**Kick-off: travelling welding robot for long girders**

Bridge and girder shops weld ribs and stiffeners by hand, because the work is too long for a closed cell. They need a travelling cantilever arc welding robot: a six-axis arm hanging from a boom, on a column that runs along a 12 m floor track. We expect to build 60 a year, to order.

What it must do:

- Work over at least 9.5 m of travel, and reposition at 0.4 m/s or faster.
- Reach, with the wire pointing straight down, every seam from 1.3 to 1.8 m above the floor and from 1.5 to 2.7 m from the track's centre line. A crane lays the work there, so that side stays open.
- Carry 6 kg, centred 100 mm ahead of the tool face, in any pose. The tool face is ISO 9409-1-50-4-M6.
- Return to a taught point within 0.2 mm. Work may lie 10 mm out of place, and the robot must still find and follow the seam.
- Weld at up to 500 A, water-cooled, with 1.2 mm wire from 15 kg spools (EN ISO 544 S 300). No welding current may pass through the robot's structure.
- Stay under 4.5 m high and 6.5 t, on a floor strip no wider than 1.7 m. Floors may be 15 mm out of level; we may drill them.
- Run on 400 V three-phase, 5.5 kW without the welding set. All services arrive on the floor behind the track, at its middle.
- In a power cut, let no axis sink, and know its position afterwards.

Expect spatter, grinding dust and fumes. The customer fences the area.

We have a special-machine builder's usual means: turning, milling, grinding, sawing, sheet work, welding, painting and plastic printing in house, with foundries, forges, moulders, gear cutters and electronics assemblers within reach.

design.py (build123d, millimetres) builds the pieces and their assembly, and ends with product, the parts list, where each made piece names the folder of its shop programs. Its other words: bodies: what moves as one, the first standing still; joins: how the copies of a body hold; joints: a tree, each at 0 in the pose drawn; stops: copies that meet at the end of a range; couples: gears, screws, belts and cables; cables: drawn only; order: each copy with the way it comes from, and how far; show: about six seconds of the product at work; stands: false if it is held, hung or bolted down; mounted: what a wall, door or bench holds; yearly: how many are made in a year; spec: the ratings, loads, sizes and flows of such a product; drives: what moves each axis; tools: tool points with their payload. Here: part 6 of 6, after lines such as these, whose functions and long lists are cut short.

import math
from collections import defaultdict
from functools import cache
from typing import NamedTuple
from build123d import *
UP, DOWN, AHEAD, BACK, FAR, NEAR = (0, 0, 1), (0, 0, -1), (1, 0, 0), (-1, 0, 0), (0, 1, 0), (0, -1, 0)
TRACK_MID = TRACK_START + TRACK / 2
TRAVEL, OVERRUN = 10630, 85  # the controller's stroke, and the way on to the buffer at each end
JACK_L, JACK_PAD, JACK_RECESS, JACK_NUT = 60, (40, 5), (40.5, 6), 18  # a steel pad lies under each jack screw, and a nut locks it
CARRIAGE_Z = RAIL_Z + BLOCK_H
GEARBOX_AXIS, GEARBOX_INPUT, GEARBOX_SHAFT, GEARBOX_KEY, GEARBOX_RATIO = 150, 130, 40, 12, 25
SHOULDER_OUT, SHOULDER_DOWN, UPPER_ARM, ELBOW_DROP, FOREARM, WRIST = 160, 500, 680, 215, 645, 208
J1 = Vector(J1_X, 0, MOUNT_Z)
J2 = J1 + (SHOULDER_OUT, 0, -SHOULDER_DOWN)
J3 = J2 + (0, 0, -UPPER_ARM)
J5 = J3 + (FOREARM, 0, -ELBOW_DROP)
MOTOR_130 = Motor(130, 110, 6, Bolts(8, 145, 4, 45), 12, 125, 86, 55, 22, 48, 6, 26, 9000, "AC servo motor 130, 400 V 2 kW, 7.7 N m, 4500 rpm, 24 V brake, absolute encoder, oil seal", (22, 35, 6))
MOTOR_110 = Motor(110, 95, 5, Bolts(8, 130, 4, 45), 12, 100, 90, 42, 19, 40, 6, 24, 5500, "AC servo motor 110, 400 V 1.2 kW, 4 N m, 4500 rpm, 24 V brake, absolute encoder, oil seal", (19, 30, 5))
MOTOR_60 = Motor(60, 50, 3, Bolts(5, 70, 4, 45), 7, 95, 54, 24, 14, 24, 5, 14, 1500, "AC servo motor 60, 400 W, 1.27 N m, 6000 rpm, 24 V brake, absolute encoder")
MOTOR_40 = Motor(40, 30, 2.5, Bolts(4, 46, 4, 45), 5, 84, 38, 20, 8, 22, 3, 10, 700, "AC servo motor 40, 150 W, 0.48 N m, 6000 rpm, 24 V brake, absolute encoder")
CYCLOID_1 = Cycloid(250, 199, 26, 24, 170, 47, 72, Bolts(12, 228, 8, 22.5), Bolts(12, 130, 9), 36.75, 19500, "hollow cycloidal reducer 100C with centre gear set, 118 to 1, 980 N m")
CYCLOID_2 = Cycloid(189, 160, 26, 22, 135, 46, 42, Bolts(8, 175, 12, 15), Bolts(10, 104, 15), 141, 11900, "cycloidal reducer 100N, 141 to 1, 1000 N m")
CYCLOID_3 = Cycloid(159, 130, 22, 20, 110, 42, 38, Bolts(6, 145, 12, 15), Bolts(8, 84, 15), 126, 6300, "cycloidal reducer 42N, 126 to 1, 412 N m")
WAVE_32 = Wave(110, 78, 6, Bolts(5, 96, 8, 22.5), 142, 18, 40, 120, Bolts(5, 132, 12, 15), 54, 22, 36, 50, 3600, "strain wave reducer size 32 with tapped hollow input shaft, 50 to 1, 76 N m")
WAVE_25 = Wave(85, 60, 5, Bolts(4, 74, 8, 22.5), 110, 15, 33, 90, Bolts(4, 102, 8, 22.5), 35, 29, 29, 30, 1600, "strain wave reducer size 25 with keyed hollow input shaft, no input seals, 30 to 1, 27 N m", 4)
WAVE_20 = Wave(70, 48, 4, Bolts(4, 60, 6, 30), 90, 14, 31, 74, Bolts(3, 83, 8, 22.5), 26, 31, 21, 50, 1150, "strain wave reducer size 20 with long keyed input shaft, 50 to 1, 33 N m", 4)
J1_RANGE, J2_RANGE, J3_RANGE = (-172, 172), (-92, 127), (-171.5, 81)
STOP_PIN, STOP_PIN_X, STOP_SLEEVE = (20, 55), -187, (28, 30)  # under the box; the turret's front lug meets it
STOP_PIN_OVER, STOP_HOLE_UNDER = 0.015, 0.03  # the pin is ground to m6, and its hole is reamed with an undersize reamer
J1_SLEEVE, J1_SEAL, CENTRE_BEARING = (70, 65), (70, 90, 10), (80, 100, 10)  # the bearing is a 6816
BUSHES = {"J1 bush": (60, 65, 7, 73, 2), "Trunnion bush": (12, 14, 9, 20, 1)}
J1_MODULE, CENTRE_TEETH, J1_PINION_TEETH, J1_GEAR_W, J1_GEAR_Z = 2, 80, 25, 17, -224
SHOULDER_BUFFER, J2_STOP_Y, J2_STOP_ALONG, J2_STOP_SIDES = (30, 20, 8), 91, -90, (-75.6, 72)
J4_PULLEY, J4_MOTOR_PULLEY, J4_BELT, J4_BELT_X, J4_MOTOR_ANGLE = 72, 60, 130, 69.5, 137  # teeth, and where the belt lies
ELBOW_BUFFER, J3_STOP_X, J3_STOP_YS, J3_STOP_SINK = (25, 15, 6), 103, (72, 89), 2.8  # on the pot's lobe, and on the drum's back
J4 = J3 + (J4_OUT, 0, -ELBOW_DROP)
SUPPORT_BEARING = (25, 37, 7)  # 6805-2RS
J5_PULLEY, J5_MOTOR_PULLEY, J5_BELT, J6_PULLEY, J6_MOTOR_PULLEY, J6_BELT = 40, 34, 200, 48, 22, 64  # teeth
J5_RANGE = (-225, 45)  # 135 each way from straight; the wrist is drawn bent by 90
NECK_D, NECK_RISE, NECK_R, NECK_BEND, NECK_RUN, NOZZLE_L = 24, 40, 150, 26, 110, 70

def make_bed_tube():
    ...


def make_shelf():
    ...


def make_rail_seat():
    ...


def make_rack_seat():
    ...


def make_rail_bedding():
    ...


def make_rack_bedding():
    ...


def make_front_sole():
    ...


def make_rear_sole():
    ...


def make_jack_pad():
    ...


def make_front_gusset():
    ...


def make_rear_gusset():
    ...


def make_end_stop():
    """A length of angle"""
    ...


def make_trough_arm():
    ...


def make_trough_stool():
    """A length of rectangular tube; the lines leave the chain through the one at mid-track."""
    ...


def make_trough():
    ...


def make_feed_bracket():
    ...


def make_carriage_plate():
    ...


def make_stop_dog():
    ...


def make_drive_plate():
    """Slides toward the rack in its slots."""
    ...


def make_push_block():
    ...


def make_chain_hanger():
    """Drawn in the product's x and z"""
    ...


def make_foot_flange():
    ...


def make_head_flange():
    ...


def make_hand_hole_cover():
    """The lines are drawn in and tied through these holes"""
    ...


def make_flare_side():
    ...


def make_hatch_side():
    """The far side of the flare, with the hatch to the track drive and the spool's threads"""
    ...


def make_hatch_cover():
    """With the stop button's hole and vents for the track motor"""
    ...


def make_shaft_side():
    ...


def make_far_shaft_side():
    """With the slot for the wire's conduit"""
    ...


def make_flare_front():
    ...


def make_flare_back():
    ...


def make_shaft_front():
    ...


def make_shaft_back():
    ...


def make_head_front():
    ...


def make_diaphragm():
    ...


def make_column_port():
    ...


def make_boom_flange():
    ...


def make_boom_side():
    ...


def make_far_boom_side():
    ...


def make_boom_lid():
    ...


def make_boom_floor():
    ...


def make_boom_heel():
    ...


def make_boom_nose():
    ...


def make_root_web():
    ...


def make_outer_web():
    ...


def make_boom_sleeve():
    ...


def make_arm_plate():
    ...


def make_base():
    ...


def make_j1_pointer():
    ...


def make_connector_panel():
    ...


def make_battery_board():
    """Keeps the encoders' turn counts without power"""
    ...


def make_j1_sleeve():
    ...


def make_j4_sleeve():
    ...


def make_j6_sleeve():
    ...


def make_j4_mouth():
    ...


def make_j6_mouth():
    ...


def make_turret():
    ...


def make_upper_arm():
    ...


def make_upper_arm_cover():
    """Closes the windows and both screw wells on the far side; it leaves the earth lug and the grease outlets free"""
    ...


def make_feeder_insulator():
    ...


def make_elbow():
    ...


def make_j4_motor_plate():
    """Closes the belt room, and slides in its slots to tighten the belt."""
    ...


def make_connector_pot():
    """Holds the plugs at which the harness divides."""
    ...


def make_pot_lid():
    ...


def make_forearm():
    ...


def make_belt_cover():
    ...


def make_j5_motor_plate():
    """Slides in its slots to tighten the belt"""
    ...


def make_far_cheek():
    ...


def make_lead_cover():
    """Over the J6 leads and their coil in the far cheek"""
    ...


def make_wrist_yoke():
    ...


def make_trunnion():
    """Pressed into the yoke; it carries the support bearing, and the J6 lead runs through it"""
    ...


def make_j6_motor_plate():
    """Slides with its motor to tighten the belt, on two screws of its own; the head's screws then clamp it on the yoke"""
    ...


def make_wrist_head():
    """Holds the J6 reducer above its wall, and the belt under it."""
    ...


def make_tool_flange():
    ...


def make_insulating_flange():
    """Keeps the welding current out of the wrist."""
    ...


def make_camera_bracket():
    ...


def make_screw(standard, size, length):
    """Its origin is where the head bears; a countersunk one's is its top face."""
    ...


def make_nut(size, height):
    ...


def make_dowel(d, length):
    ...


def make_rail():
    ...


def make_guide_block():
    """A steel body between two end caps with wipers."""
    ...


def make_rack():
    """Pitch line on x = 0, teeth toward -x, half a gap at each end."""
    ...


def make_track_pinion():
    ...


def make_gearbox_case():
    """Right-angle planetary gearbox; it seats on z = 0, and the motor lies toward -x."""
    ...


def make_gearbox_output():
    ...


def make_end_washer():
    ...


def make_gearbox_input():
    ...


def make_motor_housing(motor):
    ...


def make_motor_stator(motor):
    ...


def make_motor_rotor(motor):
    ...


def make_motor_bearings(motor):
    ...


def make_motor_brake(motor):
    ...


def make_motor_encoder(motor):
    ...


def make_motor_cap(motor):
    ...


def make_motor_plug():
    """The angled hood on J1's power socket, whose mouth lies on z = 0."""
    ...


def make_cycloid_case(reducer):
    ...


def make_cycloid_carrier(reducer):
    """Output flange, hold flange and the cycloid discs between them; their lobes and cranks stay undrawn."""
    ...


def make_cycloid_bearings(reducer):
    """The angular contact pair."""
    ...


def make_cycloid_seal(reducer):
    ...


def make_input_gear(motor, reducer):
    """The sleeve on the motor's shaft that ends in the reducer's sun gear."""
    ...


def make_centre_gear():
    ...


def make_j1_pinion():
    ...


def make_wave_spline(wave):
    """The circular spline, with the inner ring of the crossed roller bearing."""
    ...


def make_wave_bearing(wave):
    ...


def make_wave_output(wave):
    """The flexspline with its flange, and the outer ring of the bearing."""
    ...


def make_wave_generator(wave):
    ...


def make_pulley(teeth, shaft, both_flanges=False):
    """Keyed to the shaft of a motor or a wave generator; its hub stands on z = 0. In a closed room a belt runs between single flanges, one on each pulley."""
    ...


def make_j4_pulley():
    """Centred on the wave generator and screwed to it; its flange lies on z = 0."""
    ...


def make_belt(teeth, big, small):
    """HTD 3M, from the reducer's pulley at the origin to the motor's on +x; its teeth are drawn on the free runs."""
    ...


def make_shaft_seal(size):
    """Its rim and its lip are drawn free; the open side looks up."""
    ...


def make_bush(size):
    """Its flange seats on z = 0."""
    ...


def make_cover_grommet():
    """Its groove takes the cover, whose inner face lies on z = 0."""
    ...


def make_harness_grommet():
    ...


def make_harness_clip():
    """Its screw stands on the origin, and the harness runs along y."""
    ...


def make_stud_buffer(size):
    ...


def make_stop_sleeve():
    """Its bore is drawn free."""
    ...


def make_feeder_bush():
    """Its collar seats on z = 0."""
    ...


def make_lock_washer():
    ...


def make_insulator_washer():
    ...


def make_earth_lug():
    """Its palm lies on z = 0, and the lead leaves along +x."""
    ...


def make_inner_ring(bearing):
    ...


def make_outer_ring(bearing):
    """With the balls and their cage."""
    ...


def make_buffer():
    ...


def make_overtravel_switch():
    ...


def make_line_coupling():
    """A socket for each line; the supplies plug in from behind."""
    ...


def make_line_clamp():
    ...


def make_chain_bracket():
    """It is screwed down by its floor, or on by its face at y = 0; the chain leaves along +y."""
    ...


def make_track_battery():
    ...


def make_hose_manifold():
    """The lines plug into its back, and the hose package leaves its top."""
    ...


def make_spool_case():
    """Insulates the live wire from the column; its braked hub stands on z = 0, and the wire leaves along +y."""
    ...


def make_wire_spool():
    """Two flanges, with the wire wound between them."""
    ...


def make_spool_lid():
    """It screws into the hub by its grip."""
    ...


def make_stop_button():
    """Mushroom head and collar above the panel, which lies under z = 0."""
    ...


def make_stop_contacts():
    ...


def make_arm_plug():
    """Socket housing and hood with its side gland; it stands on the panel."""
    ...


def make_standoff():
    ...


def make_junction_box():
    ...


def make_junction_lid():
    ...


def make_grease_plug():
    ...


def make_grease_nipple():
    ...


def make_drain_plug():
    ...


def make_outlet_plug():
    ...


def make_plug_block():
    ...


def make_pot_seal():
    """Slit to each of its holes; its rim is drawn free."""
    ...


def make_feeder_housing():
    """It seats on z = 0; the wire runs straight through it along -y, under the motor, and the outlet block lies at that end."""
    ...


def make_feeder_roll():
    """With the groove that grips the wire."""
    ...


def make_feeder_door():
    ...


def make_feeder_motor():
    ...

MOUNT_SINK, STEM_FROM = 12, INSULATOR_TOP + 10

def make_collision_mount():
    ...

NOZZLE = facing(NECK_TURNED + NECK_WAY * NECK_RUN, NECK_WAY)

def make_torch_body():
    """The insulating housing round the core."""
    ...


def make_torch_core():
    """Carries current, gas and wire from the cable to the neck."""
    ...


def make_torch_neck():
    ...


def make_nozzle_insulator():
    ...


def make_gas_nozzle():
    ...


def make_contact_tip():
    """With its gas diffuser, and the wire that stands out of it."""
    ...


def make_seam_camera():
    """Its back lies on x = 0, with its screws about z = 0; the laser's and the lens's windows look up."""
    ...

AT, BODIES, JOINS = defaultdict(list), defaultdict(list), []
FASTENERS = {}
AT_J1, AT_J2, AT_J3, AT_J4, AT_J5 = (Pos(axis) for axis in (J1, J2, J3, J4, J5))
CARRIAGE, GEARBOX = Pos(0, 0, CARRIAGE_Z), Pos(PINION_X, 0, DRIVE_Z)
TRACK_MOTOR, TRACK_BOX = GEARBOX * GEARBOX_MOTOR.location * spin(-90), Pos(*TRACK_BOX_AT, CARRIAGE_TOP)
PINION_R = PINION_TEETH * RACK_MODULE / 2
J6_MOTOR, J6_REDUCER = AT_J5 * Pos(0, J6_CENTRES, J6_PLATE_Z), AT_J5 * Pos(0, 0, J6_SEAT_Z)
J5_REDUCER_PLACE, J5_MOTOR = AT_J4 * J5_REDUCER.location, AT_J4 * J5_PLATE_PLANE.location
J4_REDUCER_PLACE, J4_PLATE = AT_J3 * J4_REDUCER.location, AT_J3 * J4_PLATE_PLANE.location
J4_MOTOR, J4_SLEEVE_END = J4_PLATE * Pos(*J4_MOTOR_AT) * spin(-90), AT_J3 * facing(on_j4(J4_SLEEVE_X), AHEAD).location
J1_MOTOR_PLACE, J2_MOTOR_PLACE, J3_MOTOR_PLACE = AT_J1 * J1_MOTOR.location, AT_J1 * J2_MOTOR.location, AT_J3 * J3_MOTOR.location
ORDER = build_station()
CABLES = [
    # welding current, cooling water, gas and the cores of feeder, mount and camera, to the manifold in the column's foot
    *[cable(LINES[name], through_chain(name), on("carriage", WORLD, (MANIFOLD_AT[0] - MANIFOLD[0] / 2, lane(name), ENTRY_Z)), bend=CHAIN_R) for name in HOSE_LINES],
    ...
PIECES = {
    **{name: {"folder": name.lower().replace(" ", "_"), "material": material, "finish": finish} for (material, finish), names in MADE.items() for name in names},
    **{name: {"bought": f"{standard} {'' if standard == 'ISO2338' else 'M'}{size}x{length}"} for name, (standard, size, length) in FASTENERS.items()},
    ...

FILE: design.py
# ================================================================ axes and drives
def hinge(name, carrier, moves, at, axis, limits=None):
    at = at.position if isinstance(at, Location) else at
    return {"name": name, "type": "hinge", "on": carrier, "moves": moves, "at": list(at), "axis": list(axis), **({"range": limits} if limits else {})}


def gearing(follows, drive, ratio, follower, driver, unit=True):
    return {"follows": follows, "drive": drive, "ratio": ratio, "between": [follower, driver], **({"unit": True} if unit else {})}


def drive(joint, motor, copy, rated, peak, speed):
    return {"joint": joint, "by": [f"{motor} stator-{copy}", f"{motor} rotor-{copy}"], "rated": rated, "peak": peak, "speed": speed, "brake": True}


TRACK_RANGE = [TRACK_MID + way * (TRAVEL / 2 + OVERRUN) for way in (-1, 1)]  # from buffer to buffer
# The controller keeps the arm within its ranges, and the torch off boom and turret.
JOINTS = [
    {"name": "track", "type": "slide", "on": "frame", "moves": "carriage", "at": [0, 0, CARRIAGE_Z], "axis": list(FAR), "range": TRACK_RANGE},
    hinge("J1", "carriage", "turret", J1, UP, list(J1_RANGE)),
    hinge("J2", "turret", "upper arm", J2, NEAR, list(J2_RANGE)),
    hinge("J3", "upper arm", "elbow", J3, NEAR, list(J3_RANGE)),
    hinge("J4", "elbow", "forearm", J4, AHEAD, [-179, 179]),
    hinge("J5", "forearm", "wrist", J5, NEAR, list(J5_RANGE)),
    hinge("J6", "wrist", "flange", J5 + (0, 0, WRIST), UP, [-300, 300]),
    hinge("track pinion", "carriage", "track pinion", GEARBOX, UP),
    hinge("track rotor", "carriage", "track rotor", TRACK_MOTOR, AHEAD),
    hinge("J1 input", "turret", "J1 input", AT_J1 * Pos(0, 0, J1_GEAR_Z), UP),
    hinge("J1 rotor", "turret", "J1 rotor", J1_MOTOR_PLACE, UP),
    hinge("J2 rotor", "turret", "J2 rotor", J2_MOTOR_PLACE, NEAR),
    hinge("J3 rotor", "elbow", "J3 rotor", J3_MOTOR_PLACE, NEAR),
    hinge("J4 input", "elbow", "J4 input", J4_REDUCER_PLACE, AHEAD),
    hinge("J4 rotor", "elbow", "J4 rotor", J4_MOTOR, AHEAD),
    hinge("J5 input", "forearm", "J5 input", J5_REDUCER_PLACE, NEAR),
    hinge("J5 rotor", "forearm", "J5 rotor", J5_MOTOR, NEAR),
    hinge("J6 input", "wrist", "J6 input", J6_REDUCER, UP),
    hinge("J6 rotor", "wrist", "J6 rotor", J6_MOTOR, UP),
]
COUPLES = [
    gearing("track pinion", "track", -math.degrees(1 / PINION_R), "Track pinion-1", "Rack-3"),
    gearing("track rotor", "track pinion", GEARBOX_RATIO, "Gearbox input-1", "Gearbox output-1"),
    gearing("J1 input", "J1", -CYCLOID_1.ratio, "J1 centre gear-1", "J1 reducer carrier-1"),
    gearing("J1 rotor", "J1 input", -CENTRE_TEETH / J1_PINION_TEETH, "J1 pinion-1", "J1 centre gear-1", unit=False),
    gearing("J2 rotor", "J2", CYCLOID_2.ratio, "J2 input gear-1", "J2 reducer carrier-1"),
    gearing("J3 rotor", "J3", -CYCLOID_3.ratio, "J3 input gear-1", "J3 reducer carrier-1"),
    gearing("J4 input", "J4", -WAVE_32.ratio, "J4 reducer generator-1", "J4 reducer output-1"),
    {"follows": "J4 rotor", "drive": "J4 input", "between": ["J4 motor pulley-1", "J4 pulley-1"], "belt": "J4 belt-1"},
    gearing("J5 input", "J5", -WAVE_20.ratio, "J5 reducer generator-1", "J5 reducer output-1"),
    {"follows": "J5 rotor", "drive": "J5 input", "between": ["J5 motor pulley-1", "J5 pulley-1"], "belt": "J5 belt-1"},
    gearing("J6 input", "J6", -WAVE_25.ratio, "J6 reducer generator-1", "J6 reducer output-1"),
    {"follows": "J6 rotor", "drive": "J6 input", "between": ["J6 motor pulley-1", "J6 pulley-1"], "belt": "J6 belt-1"},
]
DRIVES = [  # motor torque times ratio, less a tenth in the planetary gearbox, a fifth in a cycloidal and three tenths in a strain wave reducer
    drive("track", "Large motor", 1, 3800, 9000, 500),
    drive("J1", "Large motor", 2, 720, 2100, 184),
    drive("J2", "Large motor", 3, 860, 2500, 184),
    drive("J3", "Elbow motor", 1, 400, 1030, 177),
    drive("J4", "Forearm motor", 2, 53, 160, 500),
    drive("J5", "Forearm motor", 1, 33, 73, 542),  # the reducer's rating
    drive("J6", "Wrist motor", 1, 22, 50, 550),  # the peak is the reducer's rating
]

if __name__ == "__main__":
    def copies(name, piece):
        return [place * piece for place in AT[name]]

    def screws(name):
        return copies(name, make_screw(*FASTENERS[name]))

    assembly = Compound(children=[
        *copies("Front sole", make_front_sole()),  # Front sole
        *copies("Rear sole", make_rear_sole()),  # Rear sole
        *copies("Jack pad", make_jack_pad()),  # Jack pad
        *copies("Feed bracket", make_feed_bracket()),  # Feed bracket
        *copies("Bed tube", make_bed_tube()),  # Bed tube
        *copies("Front gusset", make_front_gusset()),  # Front gusset
        *copies("Shelf", make_shelf()),  # Shelf
        *copies("Rear gusset", make_rear_gusset()),  # Rear gusset
        *copies("Rail seat", make_rail_seat()),  # Rail seat
        *copies("Rail bedding", make_rail_bedding()),  # Rail bedding
        *copies("Rack seat", make_rack_seat()),  # Rack seat
        *copies("Rack bedding", make_rack_bedding()),  # Rack bedding
        *copies("Trough stool", make_trough_stool()),  # Trough stool
        *copies("Trough arm", make_trough_arm()),  # Trough arm
        *copies("Jack nut", make_nut(20, JACK_NUT)),  # Jack nut
        *copies("Rail", make_rail()),  # Rail
        *copies("Rack", make_rack()),  # Rack
        *copies("End stop", make_end_stop()),  # End stop
        *copies("Buffer", make_buffer()),  # Buffer
        *copies("Overtravel switch", make_overtravel_switch()),  # Overtravel switch
        *copies("Earth lug", make_earth_lug()),  # Earth lug
        *copies("Lock washer", make_lock_washer()),  # Lock washer
        *copies("Line coupling", make_line_coupling()),  # Line coupling
        *copies("Trough", make_trough()),  # Trough
        *copies("Chain bracket", make_chain_bracket()),  # Chain bracket
        *copies("Guide block", make_guide_block()),  # Guide block
        *copies("Carriage plate", make_carriage_plate()),  # Carriage plate
        *copies("Stop dog", make_stop_dog()),  # Stop dog
        *copies("Push block", make_push_block()),  # Push block
        *copies("Junction box", make_junction_box()),  # Junction box
        *copies("Junction lid", make_junction_lid()),  # Junction lid
        *copies("Track battery", make_track_battery()),  # Track battery
        *copies("Hose manifold", make_hose_manifold()),  # Hose manifold
        *copies("Chain hanger", make_chain_hanger()),  # Chain hanger
        *copies("Line clamp", make_line_clamp()),  # Line clamp
        *copies("Drive plate", make_drive_plate()),  # Drive plate
        *copies("Gearbox case", make_gearbox_case()),  # Gearbox case
        *copies("Gearbox output", make_gearbox_output()),  # Gearbox output
        *copies("Gearbox input", make_gearbox_input()),  # Gearbox input
        *copies("Track pinion", make_track_pinion()),  # Track pinion
        *copies("End washer", make_end_washer()),  # End washer
        *copies("Large motor housing", make_motor_housing(MOTOR_130)),  # Large motor housing
        *copies("Large motor stator", make_motor_stator(MOTOR_130)),  # Large motor stator
        *copies("Large motor rotor", make_motor_rotor(MOTOR_130)),  # Large motor rotor
        *copies("Large motor bearings", make_motor_bearings(MOTOR_130)),  # Large motor bearings
        *copies("Large motor brake", make_motor_brake(MOTOR_130)),  # Large motor brake
        *copies("Large motor encoder", make_motor_encoder(MOTOR_130)),  # Large motor encoder
        *copies("Large motor cap", make_motor_cap(MOTOR_130)),  # Large motor cap
        *copies("Large motor seal", make_shaft_seal(MOTOR_130.seal)),  # Large motor seal
        *copies("Hatch side", make_hatch_side()),  # Hatch side
        *copies("Far shaft side", make_far_shaft_side()),  # Far shaft side
        *copies("Flare front", make_flare_front()),  # Flare front
        *copies("Flare back", make_flare_back()),  # Flare back
        *copies("Shaft front", make_shaft_front()),  # Shaft front
        *copies("Shaft back", make_shaft_back()),  # Shaft back
        *copies("Head front", make_head_front()),  # Head front
        *copies("Diaphragm", make_diaphragm()),  # Diaphragm
        *copies("Flare side", make_flare_side()),  # Flare side
        *copies("Shaft side", make_shaft_side()),  # Shaft side
        *copies("Column port", make_column_port()),  # Column port
        *copies("Foot flange", make_foot_flange()),  # Foot flange
        *copies("Head flange", make_head_flange()),  # Head flange
        *copies("Hatch cover", make_hatch_cover()),  # Hatch cover
        *copies("Stop button", make_stop_button()),  # Stop button
        *copies("Stop contacts", make_stop_contacts()),  # Stop contacts
        *copies("Spool case", make_spool_case()),  # Spool case
        *copies("Wire spool", make_wire_spool()),  # Wire spool
        *copies("Spool lid", make_spool_lid()),  # Spool lid
        *copies("Boom floor", make_boom_floor()),  # Boom floor
        *copies("Boom heel", make_boom_heel()),  # Boom heel
        *copies("Root web", make_root_web()),  # Root web
        *copies("Outer web", make_outer_web()),  # Outer web
        *copies("Boom nose", make_boom_nose()),  # Boom nose
        *copies("Far boom side", make_far_boom_side()),  # Far boom side
        *copies("Boom side", make_boom_side()),  # Boom side
        *copies("Boom sleeve", make_boom_sleeve()),  # Boom sleeve
        *copies("Boom lid", make_boom_lid()),  # Boom lid
        *copies("Boom flange", make_boom_flange()),  # Boom flange
        *copies("Arm plate", make_arm_plate()),  # Arm plate
        *copies("Turret", make_turret()),  # Turret
        *copies("J1 seal", make_shaft_seal(J1_SEAL)),  # J1 seal
        *copies("Centre bearing inner", make_inner_ring(CENTRE_BEARING)),  # Centre bearing inner
        *copies("Centre bearing outer", make_outer_ring(CENTRE_BEARING)),  # Centre bearing outer
        *copies("J1 reducer case", make_cycloid_case(CYCLOID_1)),  # J1 reducer case
        *copies("J1 reducer carrier", make_cycloid_carrier(CYCLOID_1)),  # J1 reducer carrier
        *copies("J1 reducer bearings", make_cycloid_bearings(CYCLOID_1)),  # J1 reducer bearings
        *copies("J1 reducer seal", make_cycloid_seal(CYCLOID_1)),  # J1 reducer seal
        *copies("J1 centre gear", make_centre_gear()),  # J1 centre gear
        *copies("J1 pinion", make_j1_pinion()),  # J1 pinion
        *copies("J2 reducer case", make_cycloid_case(CYCLOID_2)),  # J2 reducer case
        *copies("J2 reducer carrier", make_cycloid_carrier(CYCLOID_2)),  # J2 reducer carrier
        *copies("J2 reducer bearings", make_cycloid_bearings(CYCLOID_2)),  # J2 reducer bearings
        *copies("J2 reducer seal", make_cycloid_seal(CYCLOID_2)),  # J2 reducer seal
        *copies("J2 input gear", make_input_gear(MOTOR_130, CYCLOID_2)),  # J2 input gear
        *copies("Grease plug", make_grease_plug()),  # Grease plug
        *copies("Grease nipple", make_grease_nipple()),  # Grease nipple
        *copies("Drain plug", make_drain_plug()),  # Drain plug
        *copies("Shoulder buffer", make_stud_buffer(SHOULDER_BUFFER)),  # Shoulder buffer
        *copies("Harness clip", make_harness_clip()),  # Harness clip
        *copies("Motor plug", make_motor_plug()),  # Motor plug
        *copies("Base", make_base()),  # Base
        *copies("J1 sleeve", make_j1_sleeve()),  # J1 sleeve
        *copies("J1 bush", make_bush(BUSHES["J1 bush"])),  # J1 bush
        *copies("Stop pin", make_dowel(STOP_PIN[0] + STOP_PIN_OVER, STOP_PIN[1])),  # Stop pin
        *copies("Stop sleeve", make_stop_sleeve()),  # Stop sleeve
        *copies("Outlet plug", make_outlet_plug()),  # Outlet plug
        *copies("J1 pointer", make_j1_pointer()),  # J1 pointer
        *copies("Connector panel", make_connector_panel()),  # Connector panel
        *copies("Arm plug", make_arm_plug()),  # Arm plug
        *copies("Standoff", make_standoff()),  # Standoff
        *copies("Battery board", make_battery_board()),  # Battery board
        *copies("Upper arm", make_upper_arm()),  # Upper arm
        *copies("Elbow", make_elbow()),  # Elbow
        *copies("J3 reducer case", make_cycloid_case(CYCLOID_3)),  # J3 reducer case
        *copies("J3 reducer carrier", make_cycloid_carrier(CYCLOID_3)),  # J3 reducer carrier
        *copies("J3 reducer bearings", make_cycloid_bearings(CYCLOID_3)),  # J3 reducer bearings
        *copies("J3 reducer seal", make_cycloid_seal(CYCLOID_3)),  # J3 reducer seal
        *copies("Elbow motor housing", make_motor_housing(MOTOR_110)),  # Elbow motor housing
        *copies("Elbow motor stator", make_motor_stator(MOTOR_110)),  # Elbow motor stator
        *copies("Elbow motor rotor", make_motor_rotor(MOTOR_110)),  # Elbow motor rotor
        *copies("Elbow motor bearings", make_motor_bearings(MOTOR_110)),  # Elbow motor bearings
        *copies("Elbow motor brake", make_motor_brake(MOTOR_110)),  # Elbow motor brake
        *copies("Elbow motor encoder", make_motor_encoder(MOTOR_110)),  # Elbow motor encoder
        *copies("Elbow motor cap", make_motor_cap(MOTOR_110)),  # Elbow motor cap
        *copies("Elbow motor seal", make_shaft_seal(MOTOR_110.seal)),  # Elbow motor seal
        *copies("J3 input gear", make_input_gear(MOTOR_110, CYCLOID_3)),  # J3 input gear
        *copies("Elbow buffer", make_stud_buffer(ELBOW_BUFFER)),  # Elbow buffer
        *copies("Connector pot", make_connector_pot()),  # Connector pot
        *copies("Pot seal", make_pot_seal()),  # Pot seal
        *copies("Harness grommet", make_harness_grommet()),  # Harness grommet
        *copies("Pot lid", make_pot_lid()),  # Pot lid
        *copies("Plug block", make_plug_block()),  # Plug block
        *copies("Forearm", make_forearm()),  # Forearm
        *copies("J4 sleeve", make_j4_sleeve()),  # J4 sleeve
        *copies("J4 reducer spline", make_wave_spline(WAVE_32)),  # J4 reducer spline
        *copies("J4 reducer bearing", make_wave_bearing(WAVE_32)),  # J4 reducer bearing
        *copies("J4 reducer output", make_wave_output(WAVE_32)),  # J4 reducer output
        *copies("J4 reducer generator", make_wave_generator(WAVE_32)),  # J4 reducer generator
        *copies("Wrist yoke", make_wrist_yoke()),  # Wrist yoke
        *copies("Trunnion", make_trunnion()),  # Trunnion
        *copies("Trunnion bush", make_bush(BUSHES["Trunnion bush"])),  # Trunnion bush
        *copies("J5 reducer spline", make_wave_spline(WAVE_20)),  # J5 reducer spline
        *copies("J5 reducer bearing", make_wave_bearing(WAVE_20)),  # J5 reducer bearing
        *copies("J5 reducer output", make_wave_output(WAVE_20)),  # J5 reducer output
        *copies("J5 reducer generator", make_wave_generator(WAVE_20)),  # J5 reducer generator
        *copies("J5 pulley", make_pulley(J5_PULLEY, WAVE_20, both_flanges=True)),  # J5 pulley
        *copies("Wrist head", make_wrist_head()),  # Wrist head
        *copies("Tool flange", make_tool_flange()),  # Tool flange
        *copies("J6 sleeve", make_j6_sleeve()),  # J6 sleeve
        *copies("J6 reducer spline", make_wave_spline(WAVE_25)),  # J6 reducer spline
        *copies("J6 reducer bearing", make_wave_bearing(WAVE_25)),  # J6 reducer bearing
        *copies("J6 reducer output", make_wave_output(WAVE_25)),  # J6 reducer output
        *copies("J6 reducer generator", make_wave_generator(WAVE_25)),  # J6 reducer generator
        *copies("J6 pulley", make_pulley(J6_PULLEY, WAVE_25)),  # J6 pulley
        *copies("J6 belt", make_belt(J6_BELT, J6_PULLEY, J6_MOTOR_PULLEY)),  # J6 belt
        *copies("J6 motor plate", make_j6_motor_plate()),  # J6 motor plate
        *copies("Wrist motor housing", make_motor_housing(MOTOR_40)),  # Wrist motor housing
        *copies("Wrist motor stator", make_motor_stator(MOTOR_40)),  # Wrist motor stator
        *copies("Wrist motor rotor", make_motor_rotor(MOTOR_40)),  # Wrist motor rotor
        *copies("Wrist motor bearings", make_motor_bearings(MOTOR_40)),  # Wrist motor bearings
        *copies("Wrist motor brake", make_motor_brake(MOTOR_40)),  # Wrist motor brake
        *copies("Wrist motor encoder", make_motor_encoder(MOTOR_40)),  # Wrist motor encoder
        *copies("Wrist motor cap", make_motor_cap(MOTOR_40)),  # Wrist motor cap
        *copies("J6 motor pulley", make_pulley(J6_MOTOR_PULLEY, MOTOR_40)),  # J6 motor pulley
        *copies("J6 mouth", make_j6_mouth()),  # J6 mouth
        *copies("Support bearing inner", make_inner_ring(SUPPORT_BEARING)),  # Support bearing inner
        *copies("Support bearing outer", make_outer_ring(SUPPORT_BEARING)),  # Support bearing outer
        *copies("J5 motor plate", make_j5_motor_plate()),  # J5 motor plate
        *copies("Forearm motor housing", make_motor_housing(MOTOR_60)),  # Forearm motor housing
        *copies("Forearm motor stator", make_motor_stator(MOTOR_60)),  # Forearm motor stator
        *copies("Forearm motor rotor", make_motor_rotor(MOTOR_60)),  # Forearm motor rotor
        *copies("Forearm motor bearings", make_motor_bearings(MOTOR_60)),  # Forearm motor bearings
        *copies("Forearm motor brake", make_motor_brake(MOTOR_60)),  # Forearm motor brake
        *copies("Forearm motor encoder", make_motor_encoder(MOTOR_60)),  # Forearm motor encoder
        *copies("Forearm motor cap", make_motor_cap(MOTOR_60)),  # Forearm motor cap
        *copies("J5 motor pulley", make_pulley(J5_MOTOR_PULLEY, MOTOR_60, both_flanges=True)),  # J5 motor pulley
        *copies("Far cheek", make_far_cheek()),  # Far cheek
        *copies("Lead cover", make_lead_cover()),  # Lead cover
        *copies("J5 belt", make_belt(J5_BELT, J5_PULLEY, J5_MOTOR_PULLEY)),  # J5 belt

        *copies("Belt cover", make_belt_cover()),  # Belt cover
        *copies("J4 pulley", make_j4_pulley()),  # J4 pulley
        *copies("J4 belt", make_belt(J4_BELT, J4_PULLEY, J4_MOTOR_PULLEY)),  # J4 belt
        *copies("J4 motor plate", make_j4_motor_plate()),  # J4 motor plate
        *copies("J4 motor pulley", make_pulley(J4_MOTOR_PULLEY, MOTOR_60)),  # J4 motor pulley
        *copies("J4 mouth", make_j4_mouth()),  # J4 mouth
        *copies("Upper arm cover", make_upper_arm_cover()),  # Upper arm cover
        *copies("Cover grommet", make_cover_grommet()),  # Cover grommet
        *copies("Feeder insulator", make_feeder_insulator()),  # Feeder insulator
        *copies("Feeder housing", make_feeder_housing()),  # Feeder housing
        *copies("Feeder motor", make_feeder_motor()),  # Feeder motor
        *copies("Feeder roll", make_feeder_roll()),  # Feeder roll
        *copies("Feeder door", make_feeder_door()),  # Feeder door
        *copies("Feeder bush", make_feeder_bush()),  # Feeder bush
        *copies("Hand hole cover", make_hand_hole_cover()),  # Hand hole cover
        *copies("Insulating flange", make_insulating_flange()),  # Insulating flange
        *copies("Insulator washer", make_insulator_washer()),  # Insulator washer
        *copies("Collision mount", make_collision_mount()),  # Collision mount
        *copies("Torch body", make_torch_body()),  # Torch body
        *copies("Torch core", make_torch_core()),  # Torch core
        *copies("Torch neck", make_torch_neck()),  # Torch neck
        *copies("Nozzle insulator", make_nozzle_insulator()),  # Nozzle insulator
        *copies("Gas nozzle", make_gas_nozzle()),  # Gas nozzle
        *copies("Contact tip", make_contact_tip()),  # Contact tip
        *copies("Camera bracket", make_camera_bracket()),  # Camera bracket
        *copies("Seam camera", make_seam_camera()),  # Seam camera
        *screws("Countersunk screw M12x45"),  # Countersunk screw M12x45
        *copies("Dowel 5x20", make_dowel(5, 20)),  # Dowel 5x20
        *copies("Dowel 6x12", make_dowel(6, 12)),  # Dowel 6x12
        *copies("Dowel 10x30", make_dowel(10, 30)),  # Dowel 10x30
        *copies("Dowel 16x50", make_dowel(16, 50)),  # Dowel 16x50
        *screws("Hexagon bolt M20x60"),  # Hexagon bolt M20x60
        *screws("Set screw M3x5"),  # Set screw M3x5
        *screws("Set screw M5x8"),  # Set screw M5x8
        *screws("Set screw M10x10"),  # Set screw M10x10
        *screws("Cap screw M3x6"),  # Cap screw M3x6
        *screws("Cap screw M3x10"),  # Cap screw M3x10
        *screws("Cap screw M3x20"),  # Cap screw M3x20
        *screws("Cap screw M4x10"),  # Cap screw M4x10
        *screws("Cap screw M4x12"),  # Cap screw M4x12
        *screws("Cap screw M4x14"),  # Cap screw M4x14
        *screws("Cap screw M4x16"),  # Cap screw M4x16
        *screws("Cap screw M4x20"),  # Cap screw M4x20
        *screws("Cap screw M4x25"),  # Cap screw M4x25
        *screws("Cap screw M5x12"),  # Cap screw M5x12
        *screws("Cap screw M5x16"),  # Cap screw M5x16
        *screws("Cap screw M5x20"),  # Cap screw M5x20
        *screws("Cap screw M5x30"),  # Cap screw M5x30
        *screws("Cap screw M5x55"),  # Cap screw M5x55
        *screws("Cap screw M6x10"),  # Cap screw M6x10
        *screws("Cap screw M6x16"),  # Cap screw M6x16
        *screws("Cap screw M6x20"),  # Cap screw M6x20
        *screws("Cap screw M6x25"),  # Cap screw M6x25
        *screws("Cap screw M6x30"),  # Cap screw M6x30
        *screws("Cap screw M6x35"),  # Cap screw M6x35
        *screws("Cap screw M8x20"),  # Cap screw M8x20
        *screws("Cap screw M8x25"),  # Cap screw M8x25
        *screws("Cap screw M8x30"),  # Cap screw M8x30
        *screws("Cap screw M8x35"),  # Cap screw M8x35
        *screws("Cap screw M10x25"),  # Cap screw M10x25
        *screws("Cap screw M10x35"),  # Cap screw M10x35
        *screws("Cap screw M10x40"),  # Cap screw M10x40
        *screws("Cap screw M12x25"),  # Cap screw M12x25
        *screws("Cap screw M12x35"),  # Cap screw M12x35
        *screws("Cap screw M12x40"),  # Cap screw M12x40
        *screws("Cap screw M12x45"),  # Cap screw M12x45
        *screws("Cap screw M16x30"),  # Cap screw M16x30
        *screws("Cap screw M16x40"),  # Cap screw M16x40
        *screws("Cap screw M20x45"),  # Cap screw M20x45
        *screws("Cap screw M20x50"),  # Cap screw M20x50
        *screws("Button screw M4x8"),  # Button screw M4x8
        *screws("Button screw M4x10"),  # Button screw M4x10
        *screws("Button screw M5x10"),  # Button screw M5x10
        *screws("Button screw M6x8"),  # Button screw M6x8
        *screws("Button screw M6x12"),  # Button screw M6x12
        *screws("Button screw M8x16"),  # Button screw M8x16
    ])

product = {
    "name": "Travelling cantilever arc welding robot",
    "yearly": 60,
    "pieces": PIECES,
    "bodies": dict(BODIES),
    "joins": JOINS,
    "joints": JOINTS,
    "stops": [{"joint": "track", "at": end, "between": [f"Stop dog-{k}", f"Buffer-{k}"]} for k, end in enumerate(TRACK_RANGE, 1)]
             + [{"joint": "J1", "at": end, "between": ["Turret-1", "Stop sleeve-1"]} for end in J1_RANGE]
             + [{"joint": joint, "at": end, "between": ["Upper arm-1", f"{buffer}-{k}"]} for joint, ends, buffer in (("J2", J2_RANGE, "Shoulder buffer"), ("J3", J3_RANGE, "Elbow buffer")) for k, end in enumerate(ends, 1)],
    "couples": COUPLES,
    "drives": DRIVES,
    "tools": [{"on": "Tool flange-1", "at": list(J5 + (0, 0, WRIST)), "payload_kg": 6}],
    # The control cabinet and the welding set stand apart, and plug into the line coupling at mid-track.
    # 400 V three-phase and earth, by the cabinet's 16 A breaker and two contactors in series to its seven servo drivers:
    #   driver 1 (16 A peak): track line, box in the column's foot, track motor; its brake and encoder run in the same line
    #   drivers 2 and 3 (16 A peak): first power line, base plug, J1 bore, turret box, J1 and J2 motors
    #   drivers 4 (10 A), 5 and 6 (4 A), 7 (2 A): second power line, the same way, then the upper arm's harness, pot, J3 to J6 motors
    # 24 V, 6 A, from the cabinet's supply: one output for each brake, beside its motor's cores; camera 0.2 A by the control line and the hose package
    # 5 V, 1 A, from the drivers: the arm's six encoders, by the signal line and the same boxes, and the track's by the track line
    # 3.6 V: the battery board holds the counts of the arm's encoders, and the track battery that of the seventh
    # 24 V safety loop, two channels of 0.1 A: the stop buttons of cabinet, pendant and fence, the one on the hatch (track line),
    #   the overtravel switches (leads in the bed) and the collision mount (control line) open the safety relay,
    #   which drops the contactors, lets the brakes close and cuts the arc
    # 42 V, 5 A, and 500 A of welding current, from the welding set: control line and both welding leads, manifold, hose package, feeder,
    #   torch cable, tip; the return goes by the work. Spool case, conduit, feeder insulator, torch body and insulating flange keep it from the earthed robot
    "cables": CABLES,
    "order": list(ORDER),
    "show": [
        {"move": {"track": 900, "J1": -25, "J2": 20, "J3": -45, "J4": 15, "J5": -140, "J6": 60}, "seconds": 2},
        {"move": {"J2": 12, "J3": -62, "J5": -120}, "seconds": 0.8},
        {"move": {"track": 1500, "J1": -10, "J4": -15, "J6": 100}, "seconds": 1.2, "steady": True},
        {"move": {"track": 2100, "J1": 10, "J4": 15, "J6": 140}, "seconds": 1.2, "steady": True},
        {"move": {"track": 1600, "J1": 40, "J2": 45, "J3": -20, "J4": 0, "J5": -60, "J6": 0}, "seconds": 1.5},
    ],
    "stands": False,
    "mounted": [name for name in BODIES["frame"] if " sole-" in name or name.startswith("Feed bracket")],  # on floor anchors, inside the cell's fence
    "spec": {
        "grams": 5_650_000,
        "volts": 400,
        "watts": 5500,
        "mates": [["Tool flange-1", "PCD 50"]],
        "flows": [{"of": "argon", "bar": 0.2, "in": list(J5 + (0, 0, STEM_FROM + 3)), "out": list(J5 + NOZZLE.from_local_coords((5.5, 0, NOZZLE_L - 2))), "bore": 2}],
    },
}
